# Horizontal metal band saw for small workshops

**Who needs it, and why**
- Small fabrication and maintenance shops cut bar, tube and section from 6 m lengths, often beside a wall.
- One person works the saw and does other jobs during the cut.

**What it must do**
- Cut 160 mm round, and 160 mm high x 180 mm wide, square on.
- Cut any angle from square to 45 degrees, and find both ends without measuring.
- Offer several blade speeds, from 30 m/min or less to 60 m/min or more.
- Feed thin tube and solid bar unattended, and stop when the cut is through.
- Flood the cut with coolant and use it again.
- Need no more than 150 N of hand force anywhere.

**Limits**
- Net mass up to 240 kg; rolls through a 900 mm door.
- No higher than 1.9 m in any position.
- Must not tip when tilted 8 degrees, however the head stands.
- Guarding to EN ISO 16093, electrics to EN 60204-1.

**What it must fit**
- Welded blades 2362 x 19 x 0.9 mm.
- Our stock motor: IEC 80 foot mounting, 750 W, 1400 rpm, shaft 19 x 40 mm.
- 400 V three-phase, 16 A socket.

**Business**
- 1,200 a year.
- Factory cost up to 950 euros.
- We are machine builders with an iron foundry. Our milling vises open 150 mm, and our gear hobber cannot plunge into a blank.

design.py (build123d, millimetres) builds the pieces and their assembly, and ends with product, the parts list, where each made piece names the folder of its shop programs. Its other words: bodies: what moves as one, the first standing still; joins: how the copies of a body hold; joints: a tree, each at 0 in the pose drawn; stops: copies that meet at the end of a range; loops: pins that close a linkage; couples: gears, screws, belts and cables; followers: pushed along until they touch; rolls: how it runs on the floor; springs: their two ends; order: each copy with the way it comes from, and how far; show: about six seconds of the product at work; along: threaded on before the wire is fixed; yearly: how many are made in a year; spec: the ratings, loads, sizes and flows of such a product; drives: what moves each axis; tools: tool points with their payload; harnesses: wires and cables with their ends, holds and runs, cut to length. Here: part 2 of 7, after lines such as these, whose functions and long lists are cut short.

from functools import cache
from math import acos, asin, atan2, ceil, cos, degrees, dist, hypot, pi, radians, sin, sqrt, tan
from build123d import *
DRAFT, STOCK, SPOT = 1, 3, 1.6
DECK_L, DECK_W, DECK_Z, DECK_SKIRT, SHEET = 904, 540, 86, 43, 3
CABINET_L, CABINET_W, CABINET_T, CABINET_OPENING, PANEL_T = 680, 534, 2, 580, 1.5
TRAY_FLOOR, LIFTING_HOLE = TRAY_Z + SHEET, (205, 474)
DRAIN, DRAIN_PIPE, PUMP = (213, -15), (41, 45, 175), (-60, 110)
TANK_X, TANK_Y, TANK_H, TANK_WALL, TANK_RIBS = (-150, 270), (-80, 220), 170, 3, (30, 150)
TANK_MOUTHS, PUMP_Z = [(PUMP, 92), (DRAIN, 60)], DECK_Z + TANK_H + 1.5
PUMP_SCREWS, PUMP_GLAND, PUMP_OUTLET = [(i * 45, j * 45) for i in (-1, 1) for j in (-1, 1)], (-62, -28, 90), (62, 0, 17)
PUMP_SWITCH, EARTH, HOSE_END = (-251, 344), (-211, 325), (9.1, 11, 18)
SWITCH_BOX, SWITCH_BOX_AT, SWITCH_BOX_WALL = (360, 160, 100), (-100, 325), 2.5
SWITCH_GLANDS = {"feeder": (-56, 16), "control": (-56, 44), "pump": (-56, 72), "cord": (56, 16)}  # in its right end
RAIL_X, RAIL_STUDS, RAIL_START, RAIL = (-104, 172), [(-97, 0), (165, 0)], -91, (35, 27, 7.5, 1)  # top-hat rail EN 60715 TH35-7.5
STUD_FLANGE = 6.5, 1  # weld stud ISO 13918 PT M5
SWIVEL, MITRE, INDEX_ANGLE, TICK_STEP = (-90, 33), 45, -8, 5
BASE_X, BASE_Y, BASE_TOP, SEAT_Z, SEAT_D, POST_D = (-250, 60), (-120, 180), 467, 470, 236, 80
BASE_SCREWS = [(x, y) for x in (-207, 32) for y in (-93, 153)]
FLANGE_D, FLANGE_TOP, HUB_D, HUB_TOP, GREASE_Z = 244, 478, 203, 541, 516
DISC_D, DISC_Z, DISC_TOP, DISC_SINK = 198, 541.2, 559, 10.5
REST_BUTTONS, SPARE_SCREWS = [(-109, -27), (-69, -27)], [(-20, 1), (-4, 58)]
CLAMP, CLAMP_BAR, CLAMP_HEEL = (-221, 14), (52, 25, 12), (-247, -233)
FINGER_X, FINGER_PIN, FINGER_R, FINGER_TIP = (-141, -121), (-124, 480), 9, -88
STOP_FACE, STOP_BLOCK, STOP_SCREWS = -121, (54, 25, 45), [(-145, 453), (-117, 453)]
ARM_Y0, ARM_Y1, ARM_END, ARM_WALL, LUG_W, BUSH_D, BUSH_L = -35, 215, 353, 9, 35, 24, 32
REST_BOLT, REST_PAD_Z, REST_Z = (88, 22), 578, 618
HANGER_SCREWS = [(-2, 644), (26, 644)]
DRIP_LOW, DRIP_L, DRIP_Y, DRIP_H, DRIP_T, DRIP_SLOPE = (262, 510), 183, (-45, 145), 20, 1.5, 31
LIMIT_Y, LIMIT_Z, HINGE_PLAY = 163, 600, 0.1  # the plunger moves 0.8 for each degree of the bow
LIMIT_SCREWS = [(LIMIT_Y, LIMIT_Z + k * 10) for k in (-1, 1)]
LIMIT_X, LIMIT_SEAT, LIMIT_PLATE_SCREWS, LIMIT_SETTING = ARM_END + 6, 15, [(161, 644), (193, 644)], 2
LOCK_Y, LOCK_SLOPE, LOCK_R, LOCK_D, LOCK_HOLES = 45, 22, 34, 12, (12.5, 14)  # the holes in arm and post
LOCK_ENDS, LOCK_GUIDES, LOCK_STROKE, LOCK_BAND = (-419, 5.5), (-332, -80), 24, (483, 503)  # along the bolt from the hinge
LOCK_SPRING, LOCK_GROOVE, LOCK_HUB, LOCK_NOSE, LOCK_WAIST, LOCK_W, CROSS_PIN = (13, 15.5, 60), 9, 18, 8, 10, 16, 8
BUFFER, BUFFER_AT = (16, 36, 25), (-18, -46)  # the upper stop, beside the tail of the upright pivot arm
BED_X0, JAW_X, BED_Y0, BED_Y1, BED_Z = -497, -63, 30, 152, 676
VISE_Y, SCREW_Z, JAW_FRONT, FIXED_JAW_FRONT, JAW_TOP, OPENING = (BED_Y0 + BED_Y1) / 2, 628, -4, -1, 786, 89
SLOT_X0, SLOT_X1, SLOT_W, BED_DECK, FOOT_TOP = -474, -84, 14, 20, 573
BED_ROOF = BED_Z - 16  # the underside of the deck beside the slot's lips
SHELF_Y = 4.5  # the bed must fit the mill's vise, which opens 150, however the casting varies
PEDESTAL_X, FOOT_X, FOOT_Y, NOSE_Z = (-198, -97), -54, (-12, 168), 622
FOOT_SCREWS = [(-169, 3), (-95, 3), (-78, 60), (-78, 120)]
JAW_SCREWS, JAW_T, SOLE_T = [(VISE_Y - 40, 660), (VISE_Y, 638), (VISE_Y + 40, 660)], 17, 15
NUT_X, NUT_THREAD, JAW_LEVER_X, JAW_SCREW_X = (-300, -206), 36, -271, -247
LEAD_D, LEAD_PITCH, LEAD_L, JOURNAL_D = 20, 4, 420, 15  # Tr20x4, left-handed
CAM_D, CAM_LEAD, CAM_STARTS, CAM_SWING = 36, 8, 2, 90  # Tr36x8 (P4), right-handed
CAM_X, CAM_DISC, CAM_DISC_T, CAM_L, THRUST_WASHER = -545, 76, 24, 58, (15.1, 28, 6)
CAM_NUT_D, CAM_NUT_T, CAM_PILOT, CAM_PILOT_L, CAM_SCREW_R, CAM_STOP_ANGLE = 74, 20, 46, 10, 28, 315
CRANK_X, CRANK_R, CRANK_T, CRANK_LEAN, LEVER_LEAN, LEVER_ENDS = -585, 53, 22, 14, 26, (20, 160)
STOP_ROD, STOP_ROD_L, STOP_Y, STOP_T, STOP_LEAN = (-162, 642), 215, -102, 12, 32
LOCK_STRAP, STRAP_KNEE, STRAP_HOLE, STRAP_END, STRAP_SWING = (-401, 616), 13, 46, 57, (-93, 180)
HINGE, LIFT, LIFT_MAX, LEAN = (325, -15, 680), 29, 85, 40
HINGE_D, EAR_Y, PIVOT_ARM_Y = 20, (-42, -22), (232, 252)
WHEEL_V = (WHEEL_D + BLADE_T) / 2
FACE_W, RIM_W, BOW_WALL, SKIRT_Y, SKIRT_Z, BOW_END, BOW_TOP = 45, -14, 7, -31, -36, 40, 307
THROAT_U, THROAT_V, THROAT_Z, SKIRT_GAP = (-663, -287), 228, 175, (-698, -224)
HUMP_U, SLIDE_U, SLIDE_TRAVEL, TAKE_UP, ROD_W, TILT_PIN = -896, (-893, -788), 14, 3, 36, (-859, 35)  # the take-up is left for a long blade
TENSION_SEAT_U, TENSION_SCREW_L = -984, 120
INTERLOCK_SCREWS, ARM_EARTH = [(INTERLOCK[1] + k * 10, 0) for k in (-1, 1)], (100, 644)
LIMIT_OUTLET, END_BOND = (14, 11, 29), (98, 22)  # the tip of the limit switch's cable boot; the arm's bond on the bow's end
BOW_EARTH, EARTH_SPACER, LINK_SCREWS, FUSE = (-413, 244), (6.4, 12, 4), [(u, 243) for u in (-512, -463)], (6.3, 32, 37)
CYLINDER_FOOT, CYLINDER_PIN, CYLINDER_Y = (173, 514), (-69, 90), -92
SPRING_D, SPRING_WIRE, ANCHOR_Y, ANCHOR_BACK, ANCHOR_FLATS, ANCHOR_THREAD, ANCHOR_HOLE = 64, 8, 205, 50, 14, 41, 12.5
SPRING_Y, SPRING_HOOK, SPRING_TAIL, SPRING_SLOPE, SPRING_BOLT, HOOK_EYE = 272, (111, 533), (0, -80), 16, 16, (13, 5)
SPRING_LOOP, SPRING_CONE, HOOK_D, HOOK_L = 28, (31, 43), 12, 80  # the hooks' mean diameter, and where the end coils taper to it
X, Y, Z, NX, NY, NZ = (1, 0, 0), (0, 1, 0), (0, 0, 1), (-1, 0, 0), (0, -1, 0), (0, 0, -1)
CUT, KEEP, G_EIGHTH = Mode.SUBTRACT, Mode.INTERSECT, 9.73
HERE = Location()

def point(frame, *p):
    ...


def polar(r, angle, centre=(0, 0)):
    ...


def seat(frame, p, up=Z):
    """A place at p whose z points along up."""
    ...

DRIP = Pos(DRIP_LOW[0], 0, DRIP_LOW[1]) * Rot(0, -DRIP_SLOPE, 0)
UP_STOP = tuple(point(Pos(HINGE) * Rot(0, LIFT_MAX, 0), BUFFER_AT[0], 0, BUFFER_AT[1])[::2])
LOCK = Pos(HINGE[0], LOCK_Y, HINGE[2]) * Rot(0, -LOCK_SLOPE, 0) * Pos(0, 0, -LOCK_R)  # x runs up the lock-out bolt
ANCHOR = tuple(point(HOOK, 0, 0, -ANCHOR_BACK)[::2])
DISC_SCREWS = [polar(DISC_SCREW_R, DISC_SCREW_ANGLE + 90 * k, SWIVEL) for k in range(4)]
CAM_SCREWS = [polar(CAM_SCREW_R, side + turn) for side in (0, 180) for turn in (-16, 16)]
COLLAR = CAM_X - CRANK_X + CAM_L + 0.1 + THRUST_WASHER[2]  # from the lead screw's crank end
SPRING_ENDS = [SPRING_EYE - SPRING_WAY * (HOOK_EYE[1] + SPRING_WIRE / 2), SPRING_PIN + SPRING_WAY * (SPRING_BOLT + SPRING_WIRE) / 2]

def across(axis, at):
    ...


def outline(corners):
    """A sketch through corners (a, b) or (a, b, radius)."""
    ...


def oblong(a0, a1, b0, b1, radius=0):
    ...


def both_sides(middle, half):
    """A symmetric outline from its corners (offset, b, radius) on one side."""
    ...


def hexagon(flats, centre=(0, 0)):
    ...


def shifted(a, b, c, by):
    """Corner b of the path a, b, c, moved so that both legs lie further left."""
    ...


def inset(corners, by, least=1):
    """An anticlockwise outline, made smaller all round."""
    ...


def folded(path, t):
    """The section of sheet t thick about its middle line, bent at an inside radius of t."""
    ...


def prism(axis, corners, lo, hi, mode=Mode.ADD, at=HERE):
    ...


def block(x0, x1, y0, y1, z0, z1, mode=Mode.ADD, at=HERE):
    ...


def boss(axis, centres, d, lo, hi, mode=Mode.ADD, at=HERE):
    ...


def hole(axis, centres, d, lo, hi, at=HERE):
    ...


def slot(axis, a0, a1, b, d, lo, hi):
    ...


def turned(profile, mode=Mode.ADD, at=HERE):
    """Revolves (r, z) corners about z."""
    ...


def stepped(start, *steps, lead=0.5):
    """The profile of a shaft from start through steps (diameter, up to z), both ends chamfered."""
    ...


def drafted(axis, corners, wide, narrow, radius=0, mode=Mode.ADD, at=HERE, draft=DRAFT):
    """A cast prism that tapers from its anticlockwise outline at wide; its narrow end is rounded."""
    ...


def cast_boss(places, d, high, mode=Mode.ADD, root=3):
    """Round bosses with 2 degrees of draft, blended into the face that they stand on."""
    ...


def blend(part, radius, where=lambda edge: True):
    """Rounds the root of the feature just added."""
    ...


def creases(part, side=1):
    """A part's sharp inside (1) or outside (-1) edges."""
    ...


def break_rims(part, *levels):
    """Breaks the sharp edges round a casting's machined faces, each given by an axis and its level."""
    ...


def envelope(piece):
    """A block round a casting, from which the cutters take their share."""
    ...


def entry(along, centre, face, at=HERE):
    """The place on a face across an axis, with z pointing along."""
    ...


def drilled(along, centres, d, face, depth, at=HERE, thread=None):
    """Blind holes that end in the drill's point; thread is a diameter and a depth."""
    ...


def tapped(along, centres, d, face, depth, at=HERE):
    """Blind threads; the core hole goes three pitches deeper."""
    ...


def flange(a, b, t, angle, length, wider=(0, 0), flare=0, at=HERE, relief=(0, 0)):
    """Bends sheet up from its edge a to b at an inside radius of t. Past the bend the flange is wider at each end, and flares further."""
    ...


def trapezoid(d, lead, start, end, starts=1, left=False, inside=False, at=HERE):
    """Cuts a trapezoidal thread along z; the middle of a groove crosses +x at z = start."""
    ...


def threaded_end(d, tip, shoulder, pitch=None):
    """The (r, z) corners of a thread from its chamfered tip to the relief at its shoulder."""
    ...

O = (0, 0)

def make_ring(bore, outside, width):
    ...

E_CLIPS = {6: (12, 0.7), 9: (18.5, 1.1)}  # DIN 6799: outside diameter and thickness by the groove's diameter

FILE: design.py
def tank_body(wall=0):
    """The tank's shape, wall inside its skin: parted at half height; two sunk ribs stiffen floor and roof."""
    rib = inset([(-30, -8), (30, -8), (30, 0), (18, 0, 10), (10, 4, 10), (-10, 4, 10), (-18, 0, 10), (-30, 0)], -wall)
    with BuildPart() as part:
        for end, up in ((0, Z), (TANK_H, NZ)):
            drafted(Z, inset(oblong(*TANK_X, *TANK_Y, 25), wall), TANK_H / 2, end + up[2] * wall, 12 - wall, draft=2)
            for x in TANK_RIBS:
                prism(Y, [(x + a, end + up[2] * b, radius) for a, b, radius in rib], *TANK_Y, CUT)
    return part.part


def make_tank():
    with BuildPart() as part:
        add(tank_body())
        add(tank_body(TANK_WALL), mode=CUT)
        for centre, d in TANK_MOUTHS:
            hole(Z, centre, d, TANK_H - TANK_WALL, TANK_H)
        hole(Z, PUMP_SCREWS, 9, TANK_H - TANK_WALL, TANK_H, Pos(*PUMP))
    return part.part


def make_rivet_nut():
    """M6, as set in the tank's roof."""
    with BuildPart() as part:
        grip = -TANK_WALL
        turned([(3, 1.5), (6.5, 1.5), (6.5, 0), (4.5, 0), (4.5, grip), (6, grip), (6, grip - 2, 1), (4.5, grip - 2), (4.5, -11), (3, -11)])
    return part.part


def make_pump():
    """Immersion pump; its flange lies on z = 0."""
    with BuildPart() as part:
        turned(stepped(-150, (88, -120), (44, 0), (60, 28), (92, 140), lead=4))
        prism(Z, oblong(-56, 56, -56, 56, 10), 0, 6)
        hole(Z, PUMP_SCREWS, 6.6, 0, 6)
        block(-76, -40, -28, 28, 65, 125)
        hole(Y, PUMP_GLAND[::2], 16, PUMP_GLAND[1], PUMP_GLAND[1] + 12)
        turned([(0, -37), (7, -37), (7, -10), (4.6, -10), (4.6, 6), (4, 12), (0, 12)], at=seat(HERE, PUMP_OUTLET, X))
        hole(X, PUMP_OUTLET[1:], 6, 0, PUMP_OUTLET[0] + 12)
        hole(Z, O, 16, -150, 21)
    return part.part


def make_switch_guard():
    """A hood over the pump switch; z points out of the cabinet."""
    with BuildPart() as part:
        hood = [(-26, -17, 3), (26, -17, 3), (17, 17, 3), (-17, 17, 3)]
        loft([outline(hood), Pos(0, 0, 18) * outline(inset(hood, 2))])
        loft([Pos(0, 0, 2) * outline(inset(hood, 7)), Pos(0, 0, 18) * outline(inset(hood, 5))], mode=CUT)
        hole(Z, O, 12.2, 0, 2)
    return part.part


SWITCH_SEAT, SWITCH_SEAM = -CABINET_T - SWITCH_BOX_WALL, SWITCH_BOX[2] - 2 * SWITCH_BOX_WALL
SWITCH_CORNERS = both_sides(0, [(SWITCH_BOX[0] / 2, side * SWITCH_BOX[1] / 2, 6) for side in (-1, 1)])
SWITCH_POSTS = [corner[:2] for corner in inset(SWITCH_CORNERS, 7.5)]
BOX_TOGGLE, BOX_EARTH = ((x - SWITCH_BOX_AT[0], SWITCH_BOX_AT[1] - z) for x, z in (PUMP_SWITCH, EARTH))


def make_switch_box():
    """The rail's two studs hold it to the cabinet's wall, over the pump switch and the earth screw."""
    with BuildPart() as part:
        prism(Z, SWITCH_CORNERS, -SWITCH_BOX_WALL, SWITCH_SEAM)
        prism(Z, inset(SWITCH_CORNERS, SWITCH_BOX_WALL), 0, SWITCH_SEAM, CUT)
        boss(Z, SWITCH_POSTS, 13, 0, SWITCH_SEAM)
        for places, d in ((BOX_TOGGLE, 12.2), (BOX_EARTH, EARTH_SPACER[1] + 0.5), (RAIL_STUDS, STUD_FLANGE[0] + 0.5)):
            hole(Z, places, d, -SWITCH_BOX_WALL, 0)
        hole(X, list(SWITCH_GLANDS.values()), 16, 0, SWITCH_BOX[0])
    return part.part


def make_switch_box_lid():
    """With its four captive screws."""
    with BuildPart() as part:
        top = SWITCH_SEAM + SWITCH_BOX_WALL
        prism(Z, inset(SWITCH_CORNERS, SWITCH_BOX_WALL), SWITCH_SEAM - 3, SWITCH_SEAM)
        prism(Z, inset(SWITCH_CORNERS, SWITCH_BOX_WALL + 1.5), SWITCH_SEAM - 3, SWITCH_SEAM, CUT)
        hole(Z, SWITCH_POSTS, 14, SWITCH_SEAM - 3, SWITCH_SEAM)
        prism(Z, SWITCH_CORNERS, SWITCH_SEAM, top)
        boss(Z, SWITCH_POSTS, 8, top, top + 2)
    return part.part


def make_rail_stud():
    with BuildPart() as part:
        turned(stepped(0, STUD_FLANGE, (5, 10), lead=0.2))
    return part.part


def make_rail():
    wide, sole, high, t = RAIL
    with BuildPart() as part:
        prism(X, both_sides(0, [(sole / 2, 0, 0.8), (sole / 2, high - t, 0), (wide / 2, high - t, 0), (wide / 2, high, 0), (sole / 2 - t, high, 0.8), (sole / 2 - t, t, 0)]), *RAIL_X)
        hole(Z, RAIL_STUDS, 5.3, 0, t)
    return part.part


# What stands on the rail: width, steps as half length and height, and the clamps of each side as (x, y, z)
TERMINAL = 6, [(32, 28), (18, 47)], [(0, 32, 19), (0, 18, 38)]
RAIL_UNITS = {"End stop": (6, [(22, 35)], []), "Line terminal": TERMINAL, "Earth terminal": TERMINAL, "Fuse holder": (11, [(32, 30)], [(0, 32, 19)]),
              "Transformer": (78, [(40, 50), (24, 88)], [(x, 40, 40) for x in (-16, 0, 16)]),
              "Pump contactor": (45, [(29, 45), (15, 62)], [(x, 29, 32) for x in (17, 8, -1, -13)]),
              "Pump breaker": (45, [(45, 52), (22.5, 82)], [(x, 45, 38) for x in (-14, 0, 14)])}
RAIL_ROW = ["End stop", "Transformer", *["Fuse holder"] * 3, "Line terminal", *["Earth terminal"] * 2, *["Line terminal"] * 3, "Pump breaker", "Pump contactor", "End stop"]


def make_rail_unit(name):
    """Its foot hooks under both edges of the rail."""
    (width, steps, clamps), (wide, _, high, t) = RAIL_UNITS[name], RAIL
    with BuildPart() as part:
        for half, top in steps:
            prism(X, oblong(-half, half, 3, top, 2), -width / 2, width / 2)
        prism(X, both_sides(0, [(wide / 2 + 0.5, 3, 0), (wide / 2 - 0.8, high - t, 0), (wide / 2, high - t, 0), (wide / 2, high, 0)]), -width, width, CUT)
        for x, y, z in clamps:
            for span in ((y - 7, y), (-y, 7 - y)):
                hole(Y, (x, z), 3.4, *span)
    return part.part


def make_fuse_holder():
    d, length, high = FUSE
    with BuildPart() as part:
        add(make_rail_unit("Fuse holder"))
        for side in (-1, 1):
            block(-3.6, 3.6, *sorted((side * 10, side * 17)), high - 7, high + 3)
        hole(Y, (0, high), d, -length / 2 - 0.3, length / 2 + 0.3)
        block(-2.8, 2.8, -length / 2 - 0.3, length / 2 + 0.3, high, high + 3, CUT)
    return part.part


def make_pump_switch():
    with BuildPart() as part:
        block(-9, 9, -15, 15, SWITCH_SEAT - 24, SWITCH_SEAT)
        boss(Z, O, 12, SWITCH_SEAT, 9)
        turned(stepped(0, (4.5, 16), lead=1.2), at=Pos(0, 0, 7) * Rot(12, 0, 0))
    return part.part


# ---------------------------------------------------------------- swivel
def bay(inner, outer, count, rib):
    """The outline of one of count pockets round a hub, between ribs; it lies along +x."""
    half = 180 / count

    def beside_rib(r, side):
        return *polar(rib / 2, side * (half - 90), polar(r, side * half)), 7

    return [beside_rib(inner, -1), beside_rib(outer, -1), (outer + 4, 0, 0.6 * outer), beside_rib(outer, 1), beside_rib(inner, 1)]


def swivel_base_casting():
    sole, centre, seat_r, post_r = TRAY_FLOOR - STOCK, Pos(*SWIVEL), SEAT_D / 2, POST_D / 2 + 2
    with BuildPart() as part:
        drafted(Z, oblong(*BASE_X, *BASE_Y, 16), sole, BASE_TOP, 3)
        turned([(0, BASE_TOP - 1), (seat_r + 4, BASE_TOP - 1), (seat_r + 4, BASE_TOP), (seat_r + 1, BASE_TOP, 2.5), (seat_r, SEAT_Z + STOCK), (post_r + 1.5, SEAT_Z + STOCK, 4),
                (post_r, DISC_Z + STOCK, 2), (0, DISC_Z + STOCK)], at=centre)
        drafted(Z, oblong(*CLAMP_HEEL, CLAMP[1] - 16, CLAMP[1] + 16, 4), BASE_TOP - 3, FLANGE_TOP + STOCK)
        blend(part, 3)
        middle, half = sum(FINGER_X) / 2, STOP_BLOCK[0] / 2 + 1
        drafted(Z, oblong(middle - half, middle + half, STOP_FACE - STOCK, STOP_FACE + 8), sole, BASE_TOP - 3)
        # Hollow underneath
        drafted(Z, bay(54, 116, 6, 8), sole, BASE_TOP - 8, 4, CUT, [centre * Rot(0, 0, 30 + 60 * k) for k in range(6)], 2)
        turned([(0, sole), (29, sole), (26, 500, 10), (0, 500)], CUT, centre)
    return part.part


def post_profile():
    """From the seat up: the post that the arm turns on, with a sunk band that the lock-out bolt meets, a grease groove and a lead-in."""
    r = POST_D / 2 - 0.04
    grooves = [corner for low, high in (LOCK_BAND, (GREASE_Z - 4, GREASE_Z + 4)) for corner in ((r, low), (r - 1.5, low + 2), (r - 1.5, high - 2), (r, high))]
    return [(r, SEAT_Z), *grooves, (r, DISC_Z - 1.5), (r - 1, DISC_Z)]


def make_swivel_base():
    with BuildPart() as part:
        add(swivel_base_casting())
        split(bisect_by=Plane.XY.offset(TRAY_FLOOR))
        turned([*post_profile(), (0, DISC_Z), (0, DISC_TOP), (SEAT_D / 2 + 3, DISC_TOP), (SEAT_D / 2 + 3, SEAT_Z)], CUT, Pos(*SWIVEL))
        block(*CLAMP_HEEL, *BASE_Y, FLANGE_TOP, HUB_TOP, CUT)
        block(*BASE_X, STOP_FACE - STOCK, STOP_FACE, TRAY_FLOOR, BASE_TOP, CUT)
        hole(Z, BASE_SCREWS, 10, TRAY_FLOOR, BASE_TOP)
        hole(Z, CLAMP, 12, TRAY_FLOOR, BASE_TOP)
        tapped(NZ, DISC_SCREWS, 10, DISC_Z, 21)
        tapped(Y, STOP_SCREWS, 8, STOP_FACE, 15)
        drilled(NX, O, LOCK_HOLES[1], LOCK_ENDS[0] + 5, LOCK_STROKE + 8, LOCK)
    return part.part


ARM_SOLE, NIPPLE_Y = SEAT_Z - STOCK, SWIVEL[1] + HUB_D / 2 - 0.7
HUB_HOLES = [polar(75, 60 * k, SWIVEL) for k in (1, 2, 4, 5)]  # for the milling fixture
ARM_UNDERSIDE = [(16, ARM_SOLE), (ARM_END + 7, 634)]
HINGE_CHEEKS = (ARM_Y0 + HINGE_PLAY / 2, 250), (ARM_Y1 - HINGE_PLAY / 2, 230)  # y, and the x from which each is milled
ARM_TOP, ANCHOR_WEB = 725, Pos(ANCHOR[0], 0, ANCHOR[1]) * Rot(0, -24, 0)
LOCK_POCKET, LOCK_FLOOR = oblong(HINGE[0] - 16, ARM_END + 16, LOCK_Y - LOCK_W / 2 - 2, LOCK_Y + LOCK_W / 2 + 2, 7), HINGE[2] - LOCK_R - LOCK_NOSE - 1
MITRED = Pos(*SWIVEL) * Rot(0, 0, -MITRE) * Pos(*SWIVEL).inverse()
# Both stop lugs are faced in one holding, so that the block's one setting serves both
STOP_CUTTER, STOP_CUT_Y = 14, (-112, FINGER_TIP + 0.5)
FLANGE_RELIEF = oblong(SEAT_D / 2 + 0.5, FLANGE_D, ARM_SOLE, SEAT_Z + 1)  # outside the seat, so that the cutter clears the table
STOP_CUTS = [(HERE, FINGER_X[1] - STOP_CUTTER / 2), (MITRED, FINGER_X[0] + STOP_CUTTER / 2)]
MITRE_TICKS = [(INDEX_ANGLE - angle, 9 if angle % 15 else 15) for angle in range(0, MITRE + 1, TICK_STEP)]


def tick_line(angle, length):
    """The ends of a tick of the mitre scale, on the hub's tapered side."""
    return [(*polar(HUB_D / 2 - (z - ARM_SOLE) * tan(radians(DRAFT)), angle - 90, SWIVEL), z) for z in (HUB_TOP - 4, HUB_TOP - 4 - length)]


def engraved(start, end):
    """The groove that a 1 mm ball cutter leaves."""
    with BuildPart() as part:
        length = dist(start, end)
        turned([(0, -0.5), (0.5, -0.5, 0.5), (0.5, length + 0.5, 0.5), (0, length + 0.5)], at=Plane(start, NY, Vector(end) - Vector(start)).location)
    return part.part


def arm_plan():
    (cx, cy), r, end = SWIVEL, HUB_D / 2, ARM_UNDERSIDE[1][0]
    y0, y1 = ARM_Y0 - 6, ARM_Y1 + 6
    return [(cx - r, cy - r, r), (143, cy - r, 10), (150, y0, 6), (end, y0, 6), (end, y1, 6), (190, y1, 30), (132, cy + r, 30), (cx - r, cy + r, r)]


def swivel_arm_casting():
    """A hub with six pockets, and a ribbed channel that rises to the two hinge lugs."""
    cy, (hx, _, hz), centre, (end, tail) = SWIVEL[1], HINGE, Pos(*SWIVEL), ARM_UNDERSIDE[1]
    front, back, y0, y1 = cy - HUB_D / 2 + ARM_WALL, cy + HUB_D / 2 - ARM_WALL, ARM_Y0 + 3, ARM_Y1 - 5
    with BuildPart() as room:
        for corners in ([(22, front, 9), (136, front, 9), (143, y0, 14), (333, y0, 9), (333, 67, 9), (22, 67, 9)],
                        [(22, 73, 9), (333, 73, 9), (333, y1, 9), (195, y1, 22), (137, back, 38), (22, back, 9)]):
            drafted(Z, corners, ARM_SOLE, 640)
        prism(Y, [(20, 533), (251, 629, 31), (end, 629), (end, 650), (20, 650)], front, y1, CUT)
        blend(room, 4)
        for span in ((LOCK_GUIDES[0] - 25, LOCK_GUIDES[0]), (LOCK_GUIDES[1], 0)):  # bosses that guide the lock-out bolt
            prism(X, both_sides(0, [(11, -11, 8), (12, 19, 0)]), *span, CUT, LOCK)
        blend(room, 2)
    with BuildPart() as lugs:
        x, z = UP_STOP
        prism(Y, [(hx - 27, 632), (hx + 25, 632), (hx + 23, hz + 23, 22), (hx - 23, hz + 23, 22)], ARM_Y0 - 20, ARM_Y0 + LUG_W + 5)
        prism(Y, [(x - 27, 632), (hx + 25, 632), (hx + 23, hz + 20, 22), (x - 22, z + 28, 22)], ARM_Y1 - LUG_W - 5, ARM_Y1 + 20)
        half = (ARM_Y1 - ARM_Y0) / 2 - LUG_W
        prism(X, both_sides((ARM_Y0 + ARM_Y1) / 2, [(half - 1, 630, 0), (half + 1.2, ARM_TOP, 0)]), 0, end, CUT)
        blend(lugs, 3, lambda edge: edge.center().Z > 633)
    with BuildPart() as part:
        prism(Y, [(-200, ARM_SOLE), *ARM_UNDERSIDE, (end + 20, tail), (end + 20, 656), (300, 656, 6), (286, 638, 6), (250, 638, 40), (17, HUB_TOP, 30), (-200, HUB_TOP)], -90, 250)
        add(lugs.part)
        blend(part, 3)
        drafted(Z, oblong(ARM_END - 16, end + 10, LIMIT_Y - 16, LIMIT_Y + 44, 4), tail + 2, LIMIT_Z, 3)  # pad for the limit switch's plate
        blend(part, 2.5)
        drafted(Z, arm_plan(), ARM_SOLE, ARM_TOP, mode=KEEP)
        fillet([edge for edge in part.edges(Select.NEW) if edge.center().X < 240 and edge.center().Z > 500 + edge.center().X * 0.4], 2.5)
        # Lug for the cylinder
        x, z = CYLINDER_FOOT
        drafted(Y, [(x - 24, z - 22, 20), (x + 24, z - 22, 20), (x + 34, 578, 8), (x - 28, 560, 8)], y0 + 6, ARM_Y0 - 15, 3)
        blend(part, 3, lambda edge: edge.center().Y < ARM_Y0 - 3 and edge.center().Z > 556 and edge.length > 25)
        add(room.part, mode=CUT)
        turned([(0, ARM_SOLE), (FLANGE_D / 2, ARM_SOLE), (FLANGE_D / 2 - 0.3, FLANGE_TOP, 2), (0, FLANGE_TOP)], at=centre)
        blend(part, 2.5, lambda edge: abs(edge.center().Z - FLANGE_TOP) < 0.01)
        turned([(0, HUB_TOP), (DISC_D / 2 - 3, HUB_TOP), (DISC_D / 2 - 7, HUB_TOP + STOCK), (0, HUB_TOP + STOCK)], at=centre)
        # Lugs that meet the stop finger at 0 and 45 degrees
        drafted(Z, oblong(FINGER_X[1] - STOCK, FINGER_X[1] + 17, -98, -58, 3), ARM_SOLE, 486, 1.5)
        blend(part, 2)
        drafted(Z, oblong(FINGER_X[0] - 15, FINGER_X[0] + STOCK, -98, -64, 3), ARM_SOLE, FLANGE_TOP - 1, 1.5, at=MITRED)
        blend(part, 2)
        # Bosses for the cylinder, the spring anchor and the rest bolt
        for place, reach, r0, r1 in ((entry(NY, CYLINDER_FOOT, ARM_Y0 - 14), 25, 18, 14), (entry(Y, ANCHOR, back + 4), ANCHOR_Y - back - 2, 21, 19)):
            turned([(0, 0), (r0, 0), (r1, reach), (0, reach)], at=place)
            blend(part, 3)
        prism(Z, [(0, back + 4), (76, back + 4), (128, ANCHOR_Y - 6), (0, ANCHOR_Y - 6)], -7, 7, at=ANCHOR_WEB)  # braces the anchor's boss
        turned([(0, 552), (13, 552, 3), (15, 566), (14, REST_PAD_Z + STOCK), (0, REST_PAD_Z + STOCK)], at=Pos(*REST_BOLT))
        blend(part, 2)
        # Pockets and cored bore
        drafted(Z, bay(59, 89, 6, 13), ARM_SOLE, HUB_TOP - 11, 4, CUT, [centre * Rot(0, 0, 60 * k) for k in range(6)], 1.5)
        turned([(0, ARM_SOLE), (POST_D / 2 - 4, ARM_SOLE), (POST_D / 2 - 2, HUB_TOP + STOCK), (0, HUB_TOP + STOCK)], CUT, centre)
    return part.part


def make_swivel_arm():
    with BuildPart() as part:
        add(swivel_arm_casting())
        split(bisect_by=Plane.XY.offset(SEAT_Z))
        split(bisect_by=Plane.YZ.offset(ARM_END), keep=Keep.BOTTOM)
        hole(Z, SWIVEL, DISC_D + 2, HUB_TOP, DISC_TOP)
        hole(Z, SWIVEL, POST_D, SEAT_Z, HUB_TOP)
        turned(FLANGE_RELIEF, CUT, Pos(*SWIVEL))
        hole(Z, HUB_HOLES, 8, SEAT_Z, HUB_TOP)
        r = STOP_CUTTER / 2
        for lug, x in STOP_CUTS:
            prism(Z, oblong(x - r, x + r, STOP_CUT_Y[0], STOP_CUT_Y[1] + r, r), SEAT_Z, HUB_TOP, CUT, lug)
        for (y, x), out in zip(HINGE_CHEEKS, (-8, 8)):
            block(x, ARM_END, *sorted((y, y + out)), SEAT_Z, ARM_TOP, CUT)
        with BuildPart(mode=KEEP):
            envelope(part.part)
            hole(Y, HINGE[::2], BUSH_D, ARM_Y0, ARM_Y1)
            hole(Y, UP_STOP, BUFFER[0] - 0.03, ARM_Y1 - LUG_W - 5, ARM_Y1)
            foot = CYLINDER_Y + 20
            hole(Y, CYLINDER_FOOT, 36, foot - STOCK, foot)
            drilled(Y, CYLINDER_FOOT, 12, foot, 10)
            tapped(Y, CYLINDER_FOOT, 10, foot, 29)
            hole(Z, REST_BOLT, 34, REST_PAD_Z, 600)
            hole(Z, REST_BOLT, 12, 550, REST_PAD_Z)
            tapped(NX, [*HANGER_SCREWS, ARM_EARTH, *LIMIT_PLATE_SCREWS], 6, ARM_END, 11)
            # Lock-out, spring anchor and grease way
            hole(X, O, LOCK_HOLES[0], LOCK_ENDS[0] - 10, 25, LOCK)
            prism(Z, LOCK_POCKET, LOCK_FLOOR, HINGE[2], CUT)
            hole(Y, ANCHOR, 44, ANCHOR_Y, ANCHOR_Y + STOCK)
            tapped(NY, ANCHOR, 20, ANCHOR_Y, 29)
            nipple = SWIVEL[0], GREASE_Z
            hole(Y, nipple, 8, NIPPLE_Y - 8, NIPPLE_Y)
            hole(Y, nipple, 7, SWIVEL[1], NIPPLE_Y)
        add([engraved(*tick_line(*tick)) for tick in MITRE_TICKS], mode=CUT)
        cheeks = [face for y, x in HINGE_CHEEKS for face in ((Axis.Y, y), (Axis.X, x))]
        break_rims(part, (Axis.X, ARM_END), *cheeks, (Axis.Y, ANCHOR_Y), (Axis.Z, REST_PAD_Z))
    return part.part


INDEX_DEPTH, INDEX_MARK = 0.6, [(0, DISC_Z + 1, 0.75), (5.5, DISC_Z + 12, 0.75), (-5.5, DISC_Z + 12, 0.75)]

def make_top_disc():
    with BuildPart() as part:
        turned(stepped(DISC_Z, (DISC_D, DISC_TOP), lead=1), at=Pos(*SWIVEL))
        hole(Z, FOOT_SCREWS + REST_BUTTONS + SPARE_SCREWS, 10, DISC_Z, DISC_TOP)
        hole(Z, DISC_SCREWS, 11, DISC_Z, DISC_TOP)
        hole(Z, DISC_SCREWS, 18, DISC_TOP - DISC_SINK, DISC_TOP)
        prism(Y, INDEX_MARK, -DISC_D, INDEX_DEPTH - DISC_D / 2, CUT, Pos(*SWIVEL) * Rot(0, 0, INDEX_ANGLE))
    return part.part


REST_BUTTON = [*threaded_end(10, -14, 0), (8.5, 0), (8.5, 16, 0.8), (14, 16, 0.5), (14, 20, 1), (0, 20)]


def make_rest_button():
    with BuildPart() as part:
        top = REST_BUTTON[-1][1]
        turned(REST_BUTTON)
        drilled(NZ, O, 6.1, top, 8)
        prism(Z, hexagon(6.05), top - 6, top, CUT)
    return part.part


def make_clamp_bar():
    """A strap from the base's heel onto the arm's flange."""
    (length, width, high), heel = CLAMP_BAR, CLAMP_HEEL[0] - CLAMP[0]
    with BuildPart() as part:
        block(heel, heel + length, -width / 2, width / 2, 0, high)
        hole(Z, O, 13, 0, high)
    return part.part


def make_stop_block():
    (length, width, high), middle, top = STOP_BLOCK, sum(FINGER_X) / 2, FINGER_PIN[1] + FINGER_R
    x0, x1, front = middle - length / 2, middle + length / 2, STOP_FACE - 12
    with BuildPart() as part:
        prism(X, [(front, top - high), (front + width, top - high), (front + width, top, 3), (front, top, 3)], x0, x1)
        block(x0, x1, STOP_FACE, front + width, top - high, BASE_TOP + 1, CUT)
        block(FINGER_X[0] - 0.1, FINGER_X[1] + 0.1, front, front + width, top - 2 * FINGER_R - 0.1, top, CUT)
        hole(Y, STOP_SCREWS, 10, front, STOP_FACE)  # their play sets the cut square
        hole(X, FINGER_PIN, 7.98, x0, x1)
    return part.part


FINGER = [(FINGER_PIN[0] + a, FINGER_PIN[1] + b, r) for a, b, r in
          ((-FINGER_R, -FINGER_R, FINGER_R), (FINGER_TIP - FINGER_PIN[0], -FINGER_R, 3), (FINGER_TIP - FINGER_PIN[0], FINGER_R, 3), (-FINGER_R, FINGER_R, FINGER_R))]


def make_stop_finger():
    """Lies between the arm's two lugs; it flips over, out of their way."""
    with BuildPart() as part:
        prism(X, FINGER, *FINGER_X)
        hole(X, FINGER_PIN, 8.2, *FINGER_X)
    return part.part


def make_drip_tray():
    """Narrows to a spout at its low end; every other edge is bent up, and the corners are welded."""
    t, (y0, y1) = DRIP_T, DRIP_Y
    floor = [(0, y0), (DRIP_L, y0), (DRIP_L, y1), (DRIP_L - 30, y1), (0, y0 + 42)]
    wider = [0, *[t * tan(shifted(*floor[k:k + 3], 0)[1] / 2) - 0.2 for k in range(3)], 0]
    with BuildPart() as part:
        prism(Z, floor, 0, t)
        for k in range(4):
            flange(floor[k], floor[k + 1], t, 90, DRIP_H - 2 * t, wider[k:k + 2], relief=(t * (k > 0), t * (k < 3)))
    return part.part


def make_drip_hanger():
    with BuildPart() as part:
        x, lift = ARM_END + SHEET / 2, DRIP_T + SHEET / 2
        run = (x - DRIP_LOW[0]) / cos(radians(DRIP_SLOPE)) + lift * tan(radians(DRIP_SLOPE))
        prism(Y, folded([(x, 655), *[tuple(point(DRIP, s, 0, lift)[::2]) for s in (run, run - 25)]], SHEET), -12, 36)
        hole(X, HANGER_SCREWS, 6.6, ARM_END, ARM_END + SHEET)
    return part.part


def anchor_profile():
    start, end = ANCHOR_Y - SPRING_Y - 25, 14
    return [(0, start), (8, start), (10, start + 2), (10, end - 1), (9, end), (0, end)]


def make_spring_anchor():
    """An M20 stud, locked with its flats square to the spring's eye bolt, which runs along y."""
    with BuildPart() as part:
        turned(anchor_profile())
        for turn in (0, 180):
            block(-10, 10, ANCHOR_FLATS / 2, 10, -14, 14, CUT, Rot(0, 0, turn))
        hole(Y, O, ANCHOR_HOLE, -10, 10)
    return part.part


def make_balance_spring():
    length, r, (neck, full), half = dist(*SPRING_ENDS), SPRING_LOOP / 2, SPRING_CONE, SPRING_WIRE / 2
    coils = [(r, neck), (SPRING_D / 2 - half, full), (SPRING_D / 2 - half, length - full), (r, length - neck)]
    with BuildPart() as hook:
        with BuildLine(Plane.XZ) as wire:
            Line((r, neck), (r, r))
            CenterArc((0, r), r, 0, -200)
        with BuildSketch(Plane((r, 0, neck))):
            Circle(half - 0.01)
        sweep(path=wire.wire())
    with BuildPart() as part:
        turned([(radius + side * half, z) for side in (1, -1) for radius, z in coils[::side]])
        add([hook.part, Pos(0, 0, length) * Rot(180, 0, 0) * hook.part])
        boss(Z, O, 2 * SPRING_D, 0, length, KEEP)
    return part.part


LOCK_CLIPS = LOCK_GUIDES[0] + LOCK_SPRING[2], LOCK_GUIDES[1] - E_CLIPS[LOCK_GROOVE][1]  # the spring's collar, and the stop against the upper guide
LOCK_GROOVES = [(at - 0.05, at + E_CLIPS[LOCK_GROOVE][1] + 0.05) for at in LOCK_CLIPS]
LOCK_BOLT = [(0, LOCK_ENDS[0]), (LOCK_D / 2, LOCK_ENDS[0], 5.5), (LOCK_D / 2, LOCK_ENDS[1] - 0.5), (LOCK_D / 2 - 0.5, LOCK_ENDS[1]), (0, LOCK_ENDS[1])]


def make_lock_bolt():
    with BuildPart() as part:
        turned(LOCK_BOLT)
        for groove in LOCK_GROOVES:
            turned(oblong(LOCK_GROOVE / 2, LOCK_D, *groove), CUT)  # DIN 6799 9
    return part.part


def lock_finger_outline():
    """Nose, waist and hub, each arc running into the next, so that only the nose touches the bolt."""
    def corner(centre, r, first, last):
        return *polar(r / cos(radians(last - first) / 2), (first + last) / 2, centre), r

    hub, nose = LOCK_HUB + LOCK_WAIST, LOCK_NOSE + LOCK_WAIST
    at_hub, at_nose = (degrees(acos((a ** 2 + LOCK_R ** 2 - b ** 2) / (2 * a * LOCK_R))) for a, b in ((hub, nose), (nose, hub)))
    half = [corner((LOCK_R, 0), LOCK_NOSE, 0, 180 - at_nose), corner(polar(hub, at_hub), LOCK_WAIST, at_hub - 180, -at_nose),
            corner(O, LOCK_HUB, at_hub, 90), corner(O, LOCK_HUB, 90, 180)]
    return half + [(x, -z, radius) for x, z, radius in half[::-1]]


def make_lock_finger():
    """Pinned to the hinge shaft; the pin is driven out through the small hole in the nose."""
    with BuildPart() as part:
        prism(Y, lock_finger_outline(), -LOCK_W / 2, LOCK_W / 2)
        hole(Y, O, HINGE_D, -LOCK_W / 2, LOCK_W / 2)
        drilled(X, O, CROSS_PIN - 0.02, -LOCK_HUB, 2 * LOCK_HUB + 1)
        hole(X, O, 4, 0, LOCK_R + LOCK_NOSE)
    return part.part


def make_lock_spring():
    return make_ring(*LOCK_SPRING)


def make_hinge_bush():
    with BuildPart() as part:
        turned(stepped(0, (BUSH_D + 0.06, BUSH_L)))
        hole(Z, O, HINGE_D, 0, BUSH_L)
    return part.part


def limit_plate_blank():
    with BuildPart() as part:
        prism(X, oblong(LIMIT_Y - 14, LIMIT_Y + 42, LIMIT_Z - 17, LIMIT_PLATE_SCREWS[0][1] + 10, 3), ARM_END, LIMIT_X)
        for y, z in LIMIT_PLATE_SCREWS:
            slot(X, y - LIMIT_SETTING, y + LIMIT_SETTING, z, 6.6, ARM_END, LIMIT_X)
    return part.part


def make_limit_plate():
    """It is slid toward the pivot arm until the switch clicks with the teeth 2 below the bed."""
    with BuildPart() as part:
        add(limit_plate_blank())
        hole(X, LIMIT_SCREWS, 4, ARM_END, LIMIT_X)
    return part.part


def make_limit_switch():
    with BuildPart() as part:
        prism(Y, oblong(-15, 15, -12, 42, 3), 0, 22)
        boss(Z, (0, 8), 12, 42, 48)
        along, out, tip = LIMIT_OUTLET
        turned([(0, 14), (5.5, 14), (5.5, 19), (4, tip), (0, tip)], at=entry(X, (out, along), 0))  # cable boot
        hole(Z, (0, 8), 8.1, 32, 48)
        hole(Z, (0, 8), 10.2, 32, 37)
        hole(Y, [(-10, 0), (10, 0)], 4.3, 0, 22)
        hole(Y, [(-10, 0), (10, 0)], 7.5, LIMIT_SEAT, 22)
    return part.part


def make_limit_plunger():
    with BuildPart() as part:
        turned([(0, 35), (5, 35), (5, 37), (4, 37), (4, 55, 1), (0, 55)])
        boss(X, (0, 53.75), 9.5, -2, 2)
    return part.part


def make_spring_hook():
    with BuildPart() as part:
        with Locations(Rot(0, 90, 0)):
            Torus(*HOOK_EYE)
        boss(Z, O, HOOK_D, -HOOK_L, -HOOK_EYE[0] - 2)
    return part.part


# ---------------------------------------------------------------- vise
BED_TOP, BED_SOLE = BED_Z + STOCK + 1.5, DISC_TOP - STOCK - 1.5  # as cast, at the parting
BED_ROOM = oblong(BED_X0 + 14, PEDESTAL_X[1] - 10, BED_SOLE - 30, BED_ROOF)
WAY_X, WAY_W = (SLOT_X0 - 5, -116), 56  # milled under the deck for the nut
SLOT_FLOOR = BED_Z - BED_DECK - STOCK - 1
FOOT_MILLED = PEDESTAL_X[1] + 3, BED_Y0 - 3  # the foot's top is milled to the right of this x, and before this y


def bed_core():
    """The room under the deck, which is open below."""
    with BuildPart() as part:
        for y in (BED_Y0 + 9, BED_Y1 - 9):
            drafted(Y, BED_ROOM, VISE_Y, y)
        prism(X, both_sides(VISE_Y, [(21, BED_Z - BED_DECK - STOCK, 3), (29, BED_ROOF, 6), (36, BED_ROOF, 0), (36, BED_Z, 0)]), BED_X0, JAW_X, CUT)
        fillet([edge for edge in creases(part, -1) if edge.center().Z > BED_SOLE], 4)
        cast_boss(entry(Y, STOP_ROD, BED_Y0 + 9), 26, 17, CUT)
    return part.part


def vise_bed_casting():
    """Parted along the middle of the slot."""
    (x0, x1), left, right, top = PEDESTAL_X, BED_X0 - STOCK - 1.5, JAW_X + STOCK + 1.5, FOOT_TOP + STOCK
    side = [(left, BED_TOP, 5), (left, 597, 5), (BED_X0 + 22, 597, 4), (BED_X0 + 26, 607, 4), (x0, 583, 5),
            (x0, BED_SOLE, 5), (x1, BED_SOLE, 5), (x1, NOSE_Z - 1, 8), (right, NOSE_Z - 1, 5), (right, BED_TOP, 5)]
    (y0, y1), fall = FOOT_Y, tan(radians(DRAFT))
    with BuildPart() as foot:
        prism(Z, [(x0 + 9, BED_Y0 + 5), (-184, y0, 6), (FOOT_X, y0, 8), (FOOT_X + 2, VISE_Y), (FOOT_X, y1, 8), (x0 + 11, y1, 8), (x0 + 9, BED_Y1 - 5)], BED_SOLE, top + 1)
        prism(X, [(y, z + sign * fall * abs(y - VISE_Y)) for z, sign in ((BED_SOLE, 1), (top + 1, -1)) for y in (y0, VISE_Y, y1)[::sign]], x0, 0, KEEP)
    with BuildPart() as shelf:  # carries the stock up to the blade
        prism(X, [(SHELF_Y, BED_Z + 2), (SHELF_Y, BED_Z - 16, 3), (BED_Y0 + 4, 626), (BED_Y0 + 4, BED_Z + STOCK)], x0, right)
        prism(Z, [(-189, BED_Y0 + 4), (-164, SHELF_Y, 4), (JAW_X + 2, SHELF_Y), (JAW_X + STOCK, BED_Y0 + 4)], 626, BED_TOP, KEEP)
        drafted(Y, oblong(x0 - 20, STOP_ROD[0] + 15, 600, BED_Z - 10, 8), SHELF_Y - 1, BED_Y0 + 5, mode=CUT, draft=4)
    with BuildPart() as part:
        for y in (BED_Y0, BED_Y1):
            drafted(Y, side, VISE_Y, y, 3)
        add(foot.part)
        blend(part, 2.5, lambda edge: edge.center().Z > DISC_TOP + 5)
        add(shelf.part)
        blend(part, 3, lambda edge: edge.center().X < STOP_ROD[0] + 15 and edge.length > 20)
        add(bed_core(), mode=CUT)
    return part.part


def make_vise_bed():
    with BuildPart() as part:
        add(vise_bed_casting())
        block(BED_X0, 0, *FOOT_Y, DISC_TOP, BED_Z, KEEP)
        block(JAW_X, 0, *FOOT_Y, 600, BED_Z, CUT)
        x, y = FOOT_MILLED
        prism(Y, oblong(x, 0, FOOT_TOP, FOOT_TOP + 18, 2), *FOOT_Y, CUT)
        prism(X, oblong(FOOT_Y[0] - 5, y, FOOT_TOP, FOOT_TOP + 18, 2), PEDESTAL_X[0], 0, CUT)
        prism(Z, oblong(*WAY_X, VISE_Y - WAY_W / 2, VISE_Y + WAY_W / 2, 9), SCREW_Z, BED_Z - BED_DECK, CUT)
        slot(Z, SLOT_X0 + SLOT_W / 2, SLOT_X1 - SLOT_W / 2, VISE_Y, SLOT_W, SLOT_FLOOR, BED_Z)
        hole(X, (VISE_Y, SCREW_Z), CAM_PILOT, BED_X0, BED_X0 + 16)
        hole(X, CAM_SCREWS, 6, BED_X0, BED_X0 + 16, Pos(0, VISE_Y, SCREW_Z))
        hole(Z, FOOT_SCREWS, 11, DISC_TOP, FOOT_TOP)
        tapped(NX, JAW_SCREWS, 8, JAW_X, 20)
        tapped(Y, STOP_ROD, 10, BED_Y0, 16.5)
        hole(Y, LOCK_STRAP, 6, BED_Y0, BED_Y0 + 10)
        break_rims(part, (Axis.Z, FOOT_TOP), (Axis.Y, y))
    return part.part


def fixed_jaw_casting():
    """Its front edge is bevelled behind, so that the blade passes 3 clear at 45 degrees."""
    back, front, rear = JAW_T + SPOT, FIXED_JAW_FRONT, 141
    with BuildPart() as part:
        prism(Z, [(-STOCK, front), (2, front), (32, front + 30, 3), (32, 36, 3), (back, 39, 3), (back, rear, 3), (-STOCK, rear)], NOSE_Z, JAW_TOP)
        with BuildPart():
            prism(Y, [(0, 668), (back, 668), (back, 672, 3), (30, 676, 3), (30, 684, 3), (back, 690, 3), (back, 694), (0, 694)], 32, rear)
            prism(Z, [(0, 32), (31, 32), (31, rear - 12), (back, rear - 3), (0, rear - 3)], 668, 694, KEEP)
        prism(Y, [(10, JAW_TOP), (33, 730), (33, JAW_TOP)], front, rear, CUT)
        drafted(X, [(front, NOSE_Z, 4), (rear, NOSE_Z, 4), (rear, 742, 4), (90, 742, 4), (88, JAW_TOP, 4), (front, JAW_TOP, 4)], -STOCK, 33, mode=KEEP)
    return part.part


def make_fixed_jaw():
    with BuildPart() as part:
        add(fixed_jaw_casting())
        split(bisect_by=Plane.YZ)
        hole(X, JAW_SCREWS, 9, 0, JAW_T)
        hole(X, JAW_SCREWS, 15, JAW_T, JAW_T + STOCK)
    return part.part


SOLE_HOLES = [(x - JAW_X + OPENING, VISE_Y) for x in (JAW_LEVER_X, JAW_SCREW_X)]


def sliding_jaw_casting():
    """The gripping face is x = 0, the sole z = 0."""
    high, rear, sole = JAW_TOP - BED_Z, 125, SOLE_T + SPOT
    with BuildPart() as part:
        prism(X, [(JAW_FRONT - 1, -STOCK), (rear, -STOCK), (rear - 1, 45, 3), (115, 47, 3), (114, 67, 3), (80, 77, 3), (77, high, 4), (JAW_FRONT + 1, high, 4)], -20, 10)
        prism(Y, [(-12, -STOCK), (STOCK + 1, -STOCK), (STOCK - 1, high), (-10, high)], -10, rear, KEEP)
        drafted(Z, [(-5, JAW_FRONT + 1), (-5, rear - 2), (-136, VISE_Y + 26, 8), (-136, VISE_Y - 30, 8)], -STOCK, sole, 2.5)
        blend(part, 2)
        for y, top, toe in ((38, 95, -60), (105, 62, -52)):
            with BuildPart():
                prism(Y, [(-5, 5), (-5, top), (-10, top), (toe, SOLE_T), (toe, 5)], y - 7, y + 7)
                prism(X, [(y - 6, 5), (y + 6, 5), (y + 4, top), (y - 4, top)], toe - 1, 0, KEEP)
            blend(part, 3)
    return part.part


def make_sliding_jaw():
    with BuildPart() as part:
        lever, screw = SOLE_HOLES
        add(sliding_jaw_casting())
        split(bisect_by=Plane.XY)
        split(bisect_by=Plane.YZ, keep=Keep.BOTTOM)
        hole(Z, lever, 11, 0, SOLE_T)
        hole(Z, lever, 22, SOLE_T, SOLE_T + STOCK)
        hole(Z, screw, 9, 0, SOLE_T)
        hole(Z, screw, 15, SOLE_T / 2, SOLE_T + STOCK)
    return part.part


NUT_BODY = oblong(*NUT_X, -18, 18, 3)
NUT_TONGUE = oblong(*NUT_X, 0.06 - SLOT_W / 2, SLOT_W / 2 - 0.06, SLOT_W / 2 - 0.1)
NUT_Z = -19, BED_Z - BED_DECK - SCREW_Z - 0.1, BED_Z - SCREW_Z  # underside, shoulder, top
LEAD_THREAD = COLLAR + 12  # where the lead screw's thread starts
THREAD_CHAMFER = 2.5  # at both ends of a trapezoidal thread, to past its root, so that it leaves no feather edge


def countersunk(core, start, end):
    """The (r, z) corners of a nut's core hole, chamfered at both ends."""
    r = core / 2
    return [(r + THREAD_CHAMFER, start), (r, start + THREAD_CHAMFER), (r, end - THREAD_CHAMFER), (r + THREAD_CHAMFER, end)]


NUT_CORE = countersunk(LEAD_D - LEAD_PITCH, NUT_X[0], NUT_X[0] + NUT_THREAD)
CAM_NUT_CORE = countersunk(CAM_D - CAM_LEAD / CAM_STARTS, -CAM_NUT_T, CAM_PILOT_L)


def make_vise_nut():
    with BuildPart() as part:
        low, shoulder, top = NUT_Z
        prism(Z, NUT_BODY, low, shoulder)
        prism(Z, NUT_TONGUE, shoulder, top)
        bored(NUT_CORE, entry(X, O, 0))
        hole(X, O, LEAD_D + 2, NUT_X[0] + NUT_THREAD, NUT_X[1])
        mouth = NUT_X[0] - CRANK_X
        start = mouth - (mouth - LEAD_THREAD) % LEAD_PITCH - LEAD_PITCH / 2
        trapezoid(LEAD_D, LEAD_PITCH, start, mouth + NUT_THREAD + 2, left=True, inside=True, at=seat(Rot(-CRANK_LEAN, 0, 0), (CRANK_X, 0, 0), X))
        tapped(NZ, (JAW_LEVER_X, 0), 10, top, 27.5)
        tapped(NZ, (JAW_SCREW_X, 0), 8, top, 20)
    return part.part


def lead_screw_profile():
    journal, r, relief = JOURNAL_D / 2 - 0.025, LEAD_D / 2, JOURNAL_D / 2
    return [(0, 0), (journal - 1, 0), (journal, 1), (journal, COLLAR), (r, COLLAR), (r, COLLAR + 4), (relief, COLLAR + 4), (relief, LEAD_THREAD),
            (r, LEAD_THREAD + THREAD_CHAMFER), (r, LEAD_L - THREAD_CHAMFER), (relief, LEAD_L), (0, LEAD_L)]


def make_lead_screw():
    with BuildPart() as part:
        turned(lead_screw_profile())
        hole(X, (0, CRANK_T / 2), 5, -10, 10)
        trapezoid(LEAD_D, LEAD_PITCH, LEAD_THREAD - LEAD_PITCH, LEAD_L + 2, left=True)
    return part.part


def make_thrust_washer():
    return make_ring(*THRUST_WASHER)


def cam_sleeve_profile():
    """Disc, thread relief and thread, chamfered at both ends, along the lead screw."""
    r, relief = CAM_D / 2, 15
    return [(0, 0), (CAM_DISC / 2, 0, 5), (CAM_DISC / 2, CAM_DISC_T, 2), (relief, CAM_DISC_T), (relief, CAM_DISC_T + 7), (r, CAM_DISC_T + 10), (r, CAM_L - 3), (relief, CAM_L), (0, CAM_L)]


CAM_STOP = polar(CAM_SCREW_R, CAM_STOP_ANGLE + LEVER_LEAN)
CAM_SLOT = CAM_SCREW_R, CAM_STOP_ANGLE - CAM_SWING + 0.7, CAM_SWING - 1.4  # radius, start and sweep
CAM_SLOT_DEPTH, CAM_STOP_D = 8, 8
CAM_THREAD = CAM_DISC_T + 5  # where the sleeve's grooves start


def make_cam_sleeve():
    """A quarter turn pushes lead screw and jaw 2 mm. Friction holds three times what would turn it back.

    150 N on the lever push with 4.9 kN; what the jaw's own friction leaves of them grips 178 round with 3.1 to 3.6 kN.
    """
    with BuildPart() as part:
        along = seat(HERE, (0, 0, 0), X)
        turned(cam_sleeve_profile(), at=along)
        hole(X, O, JOURNAL_D, 0, CAM_L)
        hole(X, CAM_STOP, CAM_STOP_D, 0, CAM_DISC_T)
        tapped(NZ, (CAM_DISC_T / 2, 0), 12, CAM_DISC / 2, 21)
        trapezoid(CAM_D, CAM_LEAD, CAM_THREAD, CAM_L + 2, CAM_STARTS, at=along)
    return part.part


def cam_nut_profile():
    """Flange and pilot; z = 0 lies on the bed's end."""
    r, pilot = CAM_NUT_D / 2, CAM_PILOT / 2 - 0.03
    return [(0, -CAM_NUT_T), (r, -CAM_NUT_T, 2), (r, 0, 0.5), (pilot, 0), (pilot, CAM_PILOT_L - 1), (pilot - 1, CAM_PILOT_L), (0, CAM_PILOT_L)]


def make_cam_nut():
    """Screwed to the bed's end; a curved slot in its face limits the lever's swing."""
    with BuildSketch() as swing:
        SlotArc(CenterArc(O, *CAM_SLOT, mode=Mode.PRIVATE), CAM_STOP_D + 1)
    with BuildPart() as part:
        turned(cam_nut_profile(), at=seat(HERE, (0, 0, 0), X))
        bored(CAM_NUT_CORE, entry(X, O, 0))
        hole(X, CAM_SCREWS, 6.6, -CAM_NUT_T, 0)
        hole(X, CAM_SCREWS, 11, -CAM_NUT_T, 7 - CAM_NUT_T)
        extrude(across(X, -CAM_NUT_T) * swing.sketch, CAM_SLOT_DEPTH, dir=X, mode=CUT)
        trapezoid(CAM_D, CAM_LEAD, CAM_THREAD - 0.75 * CAM_LEAD, CAM_L + 2, CAM_STARTS, inside=True, at=seat(Rot(-LEVER_LEAN, 0, 0), (CAM_X - BED_X0, 0, 0), X))
    return part.part


def make_cam_lever():
    with BuildPart() as part:
        turned(stepped(LEVER_ENDS[0], (12, LEVER_ENDS[1]), lead=1.4))
    return part.part


def make_lever_grip():
    with BuildPart() as part:
        turned([(6, 0), (9, 0), (12, 58, 4), (0, 58), (0, 24), (6, 24)])
    return part.part


CRANK_HUB = CRANK_T + 4
CRANK_COLLAR = JOURNAL_D, 26, CAM_X - CRANK_X - CRANK_HUB - 0.1  # draws the jaw back when the cam lever is released


def crank_casting():
    """Balanced about its hub, and parted through the middle of the bar."""
    with BuildPart() as part:
        for x in (0, CRANK_T):
            drafted(X, [(-17, -56, 8), (17, -56, 8), (15, CRANK_R + 14, 10), (-15, CRANK_R + 14, 10)], CRANK_T / 2, x, 2.5, draft=2)
        turned([(0, CRANK_T / 2), (15.4, CRANK_T / 2), (15.2, CRANK_T - 1), (13.9, CRANK_T + 0.5, 3), (13.5, CRANK_HUB + 2), (0, CRANK_HUB + 2)], at=seat(HERE, (0, 0, 0), X))
    return part.part


def make_crank():
    with BuildPart() as part:
        add(crank_casting())
        split(bisect_by=Plane.YZ.offset(CRANK_HUB), keep=Keep.BOTTOM)
        hole(X, O, JOURNAL_D, 0, CRANK_HUB)
        hole(X, (0, CRANK_R), 8, 0, CRANK_T)
        hole(X, (0, CRANK_R), 19, 0, SPOT)
        hole(Y, (CRANK_T / 2, 0), 4.98, -20, 20)
    return part.part


def make_crank_collar():
    return make_ring(*CRANK_COLLAR)


def make_crank_handle():
    with BuildPart() as part:
        turned([(0, -14), (4, -14), (4, 0), (9, 0), (12, 68, 5), (0, 68)])
    return part.part


STOP_ROD_PROFILE = [*threaded_end(10, -14, 0), (6, 0), (6, STOP_ROD_L - 1), (5, STOP_ROD_L), (0, STOP_ROD_L)]


def make_stop_rod():
    with BuildPart() as part:
        turned(STOP_ROD_PROFILE)
    return part.part


STOCK_STOP_OUTLINE = [(-14, -16, 10), (22, -16, 20), (122, -8, 20), (156, -2, 2), (156, 4, 2), (-14, 17, 12)]


def make_stock_stop():
    with BuildPart() as part:
        prism(Y, STOCK_STOP_OUTLINE, 0, STOP_T)
        hole(Y, O, 12.2, 0, STOP_T)
        hole(Z, (0, STOP_T / 2), 6, -17, 0)
    return part.part


def make_lock_strap():
    """Turned up by 162 degrees, it lies on the skirt of the lowered bow, and the transport screw ties the two together."""
    knee, leg = -STRAP_KNEE, HINGE[1] + SKIRT_Y - BED_Y0 - SHEET / 2 - 0.3
    with BuildPart() as part:
        prism(X, folded([(-SHEET / 2, 15), (-SHEET / 2, knee), (leg, knee), (leg, -STRAP_END)], SHEET), -12.5, 12.5)
        hole(Y, O, 6.6, -SHEET, 0)
        hole(Y, (0, -STRAP_HOLE), 7.5, leg - SHEET, leg + SHEET)
    return part.part


# ---------------------------------------------------------------- bow
def bow_end(w):
    return BOW_END - (w - RIM_W) * tan(radians(DRAFT))


def bow_corners(w, skirt=SKIRT_Y):
    """The outline of the casting at height w: it flares at the idler's end, and its skirt hangs plumb."""
    front, end = (skirt + w * sin(radians(LEAN))) / cos(radians(LEAN)), bow_end(w)
    heel, left, knee, shoulder, top = {FACE_W: (-956, -983, 243, -862, BOW_TOP - 4), 16: (-965, -997, 258, -888, BOW_TOP - 0.6), RIM_W: (-966, -999, 274, -915, BOW_TOP)}[w]
    return [(heel, front, 105), (end, front), (end, top, 10), (shoulder, top, 30), (left, knee, 20), (left, 128, 150)]


def bow_skin(wall=0, skirt=SKIRT_Y):
    loft([Pos(0, 0, w) * outline(inset(bow_corners(w, skirt - wall * cos(radians(LEAN))), wall)) for w in (FACE_W, 16, RIM_W)], ruled=True)


GUIDE_WAYS = (-845, SKIRT_GAP[0]), (SKIRT_GAP[1], -133)
DRIVE_PAD, SLIDE_PAD = (-220, 32, 90, 286), (HUMP_U - 1, -770, WHEEL_V - 36, WHEEL_V + 36)  # milled flush
END_PAD, EAR_SEAT = (238, 296), 32  # for the pivot arm, and the hinge's spacer and washer
SLIDE_WINDOW = oblong(HUMP_U - 3, -800 + SLIDE_TRAVEL, WHEEL_V - 15, WHEEL_V + 15, 5)
KNOB_SEAT, KNOB_SEAT_W = oblong(-1020, TENSION_SEAT_U, WHEEL_V - 20, WHEEL_V + 20, 7), ROD_W - 13
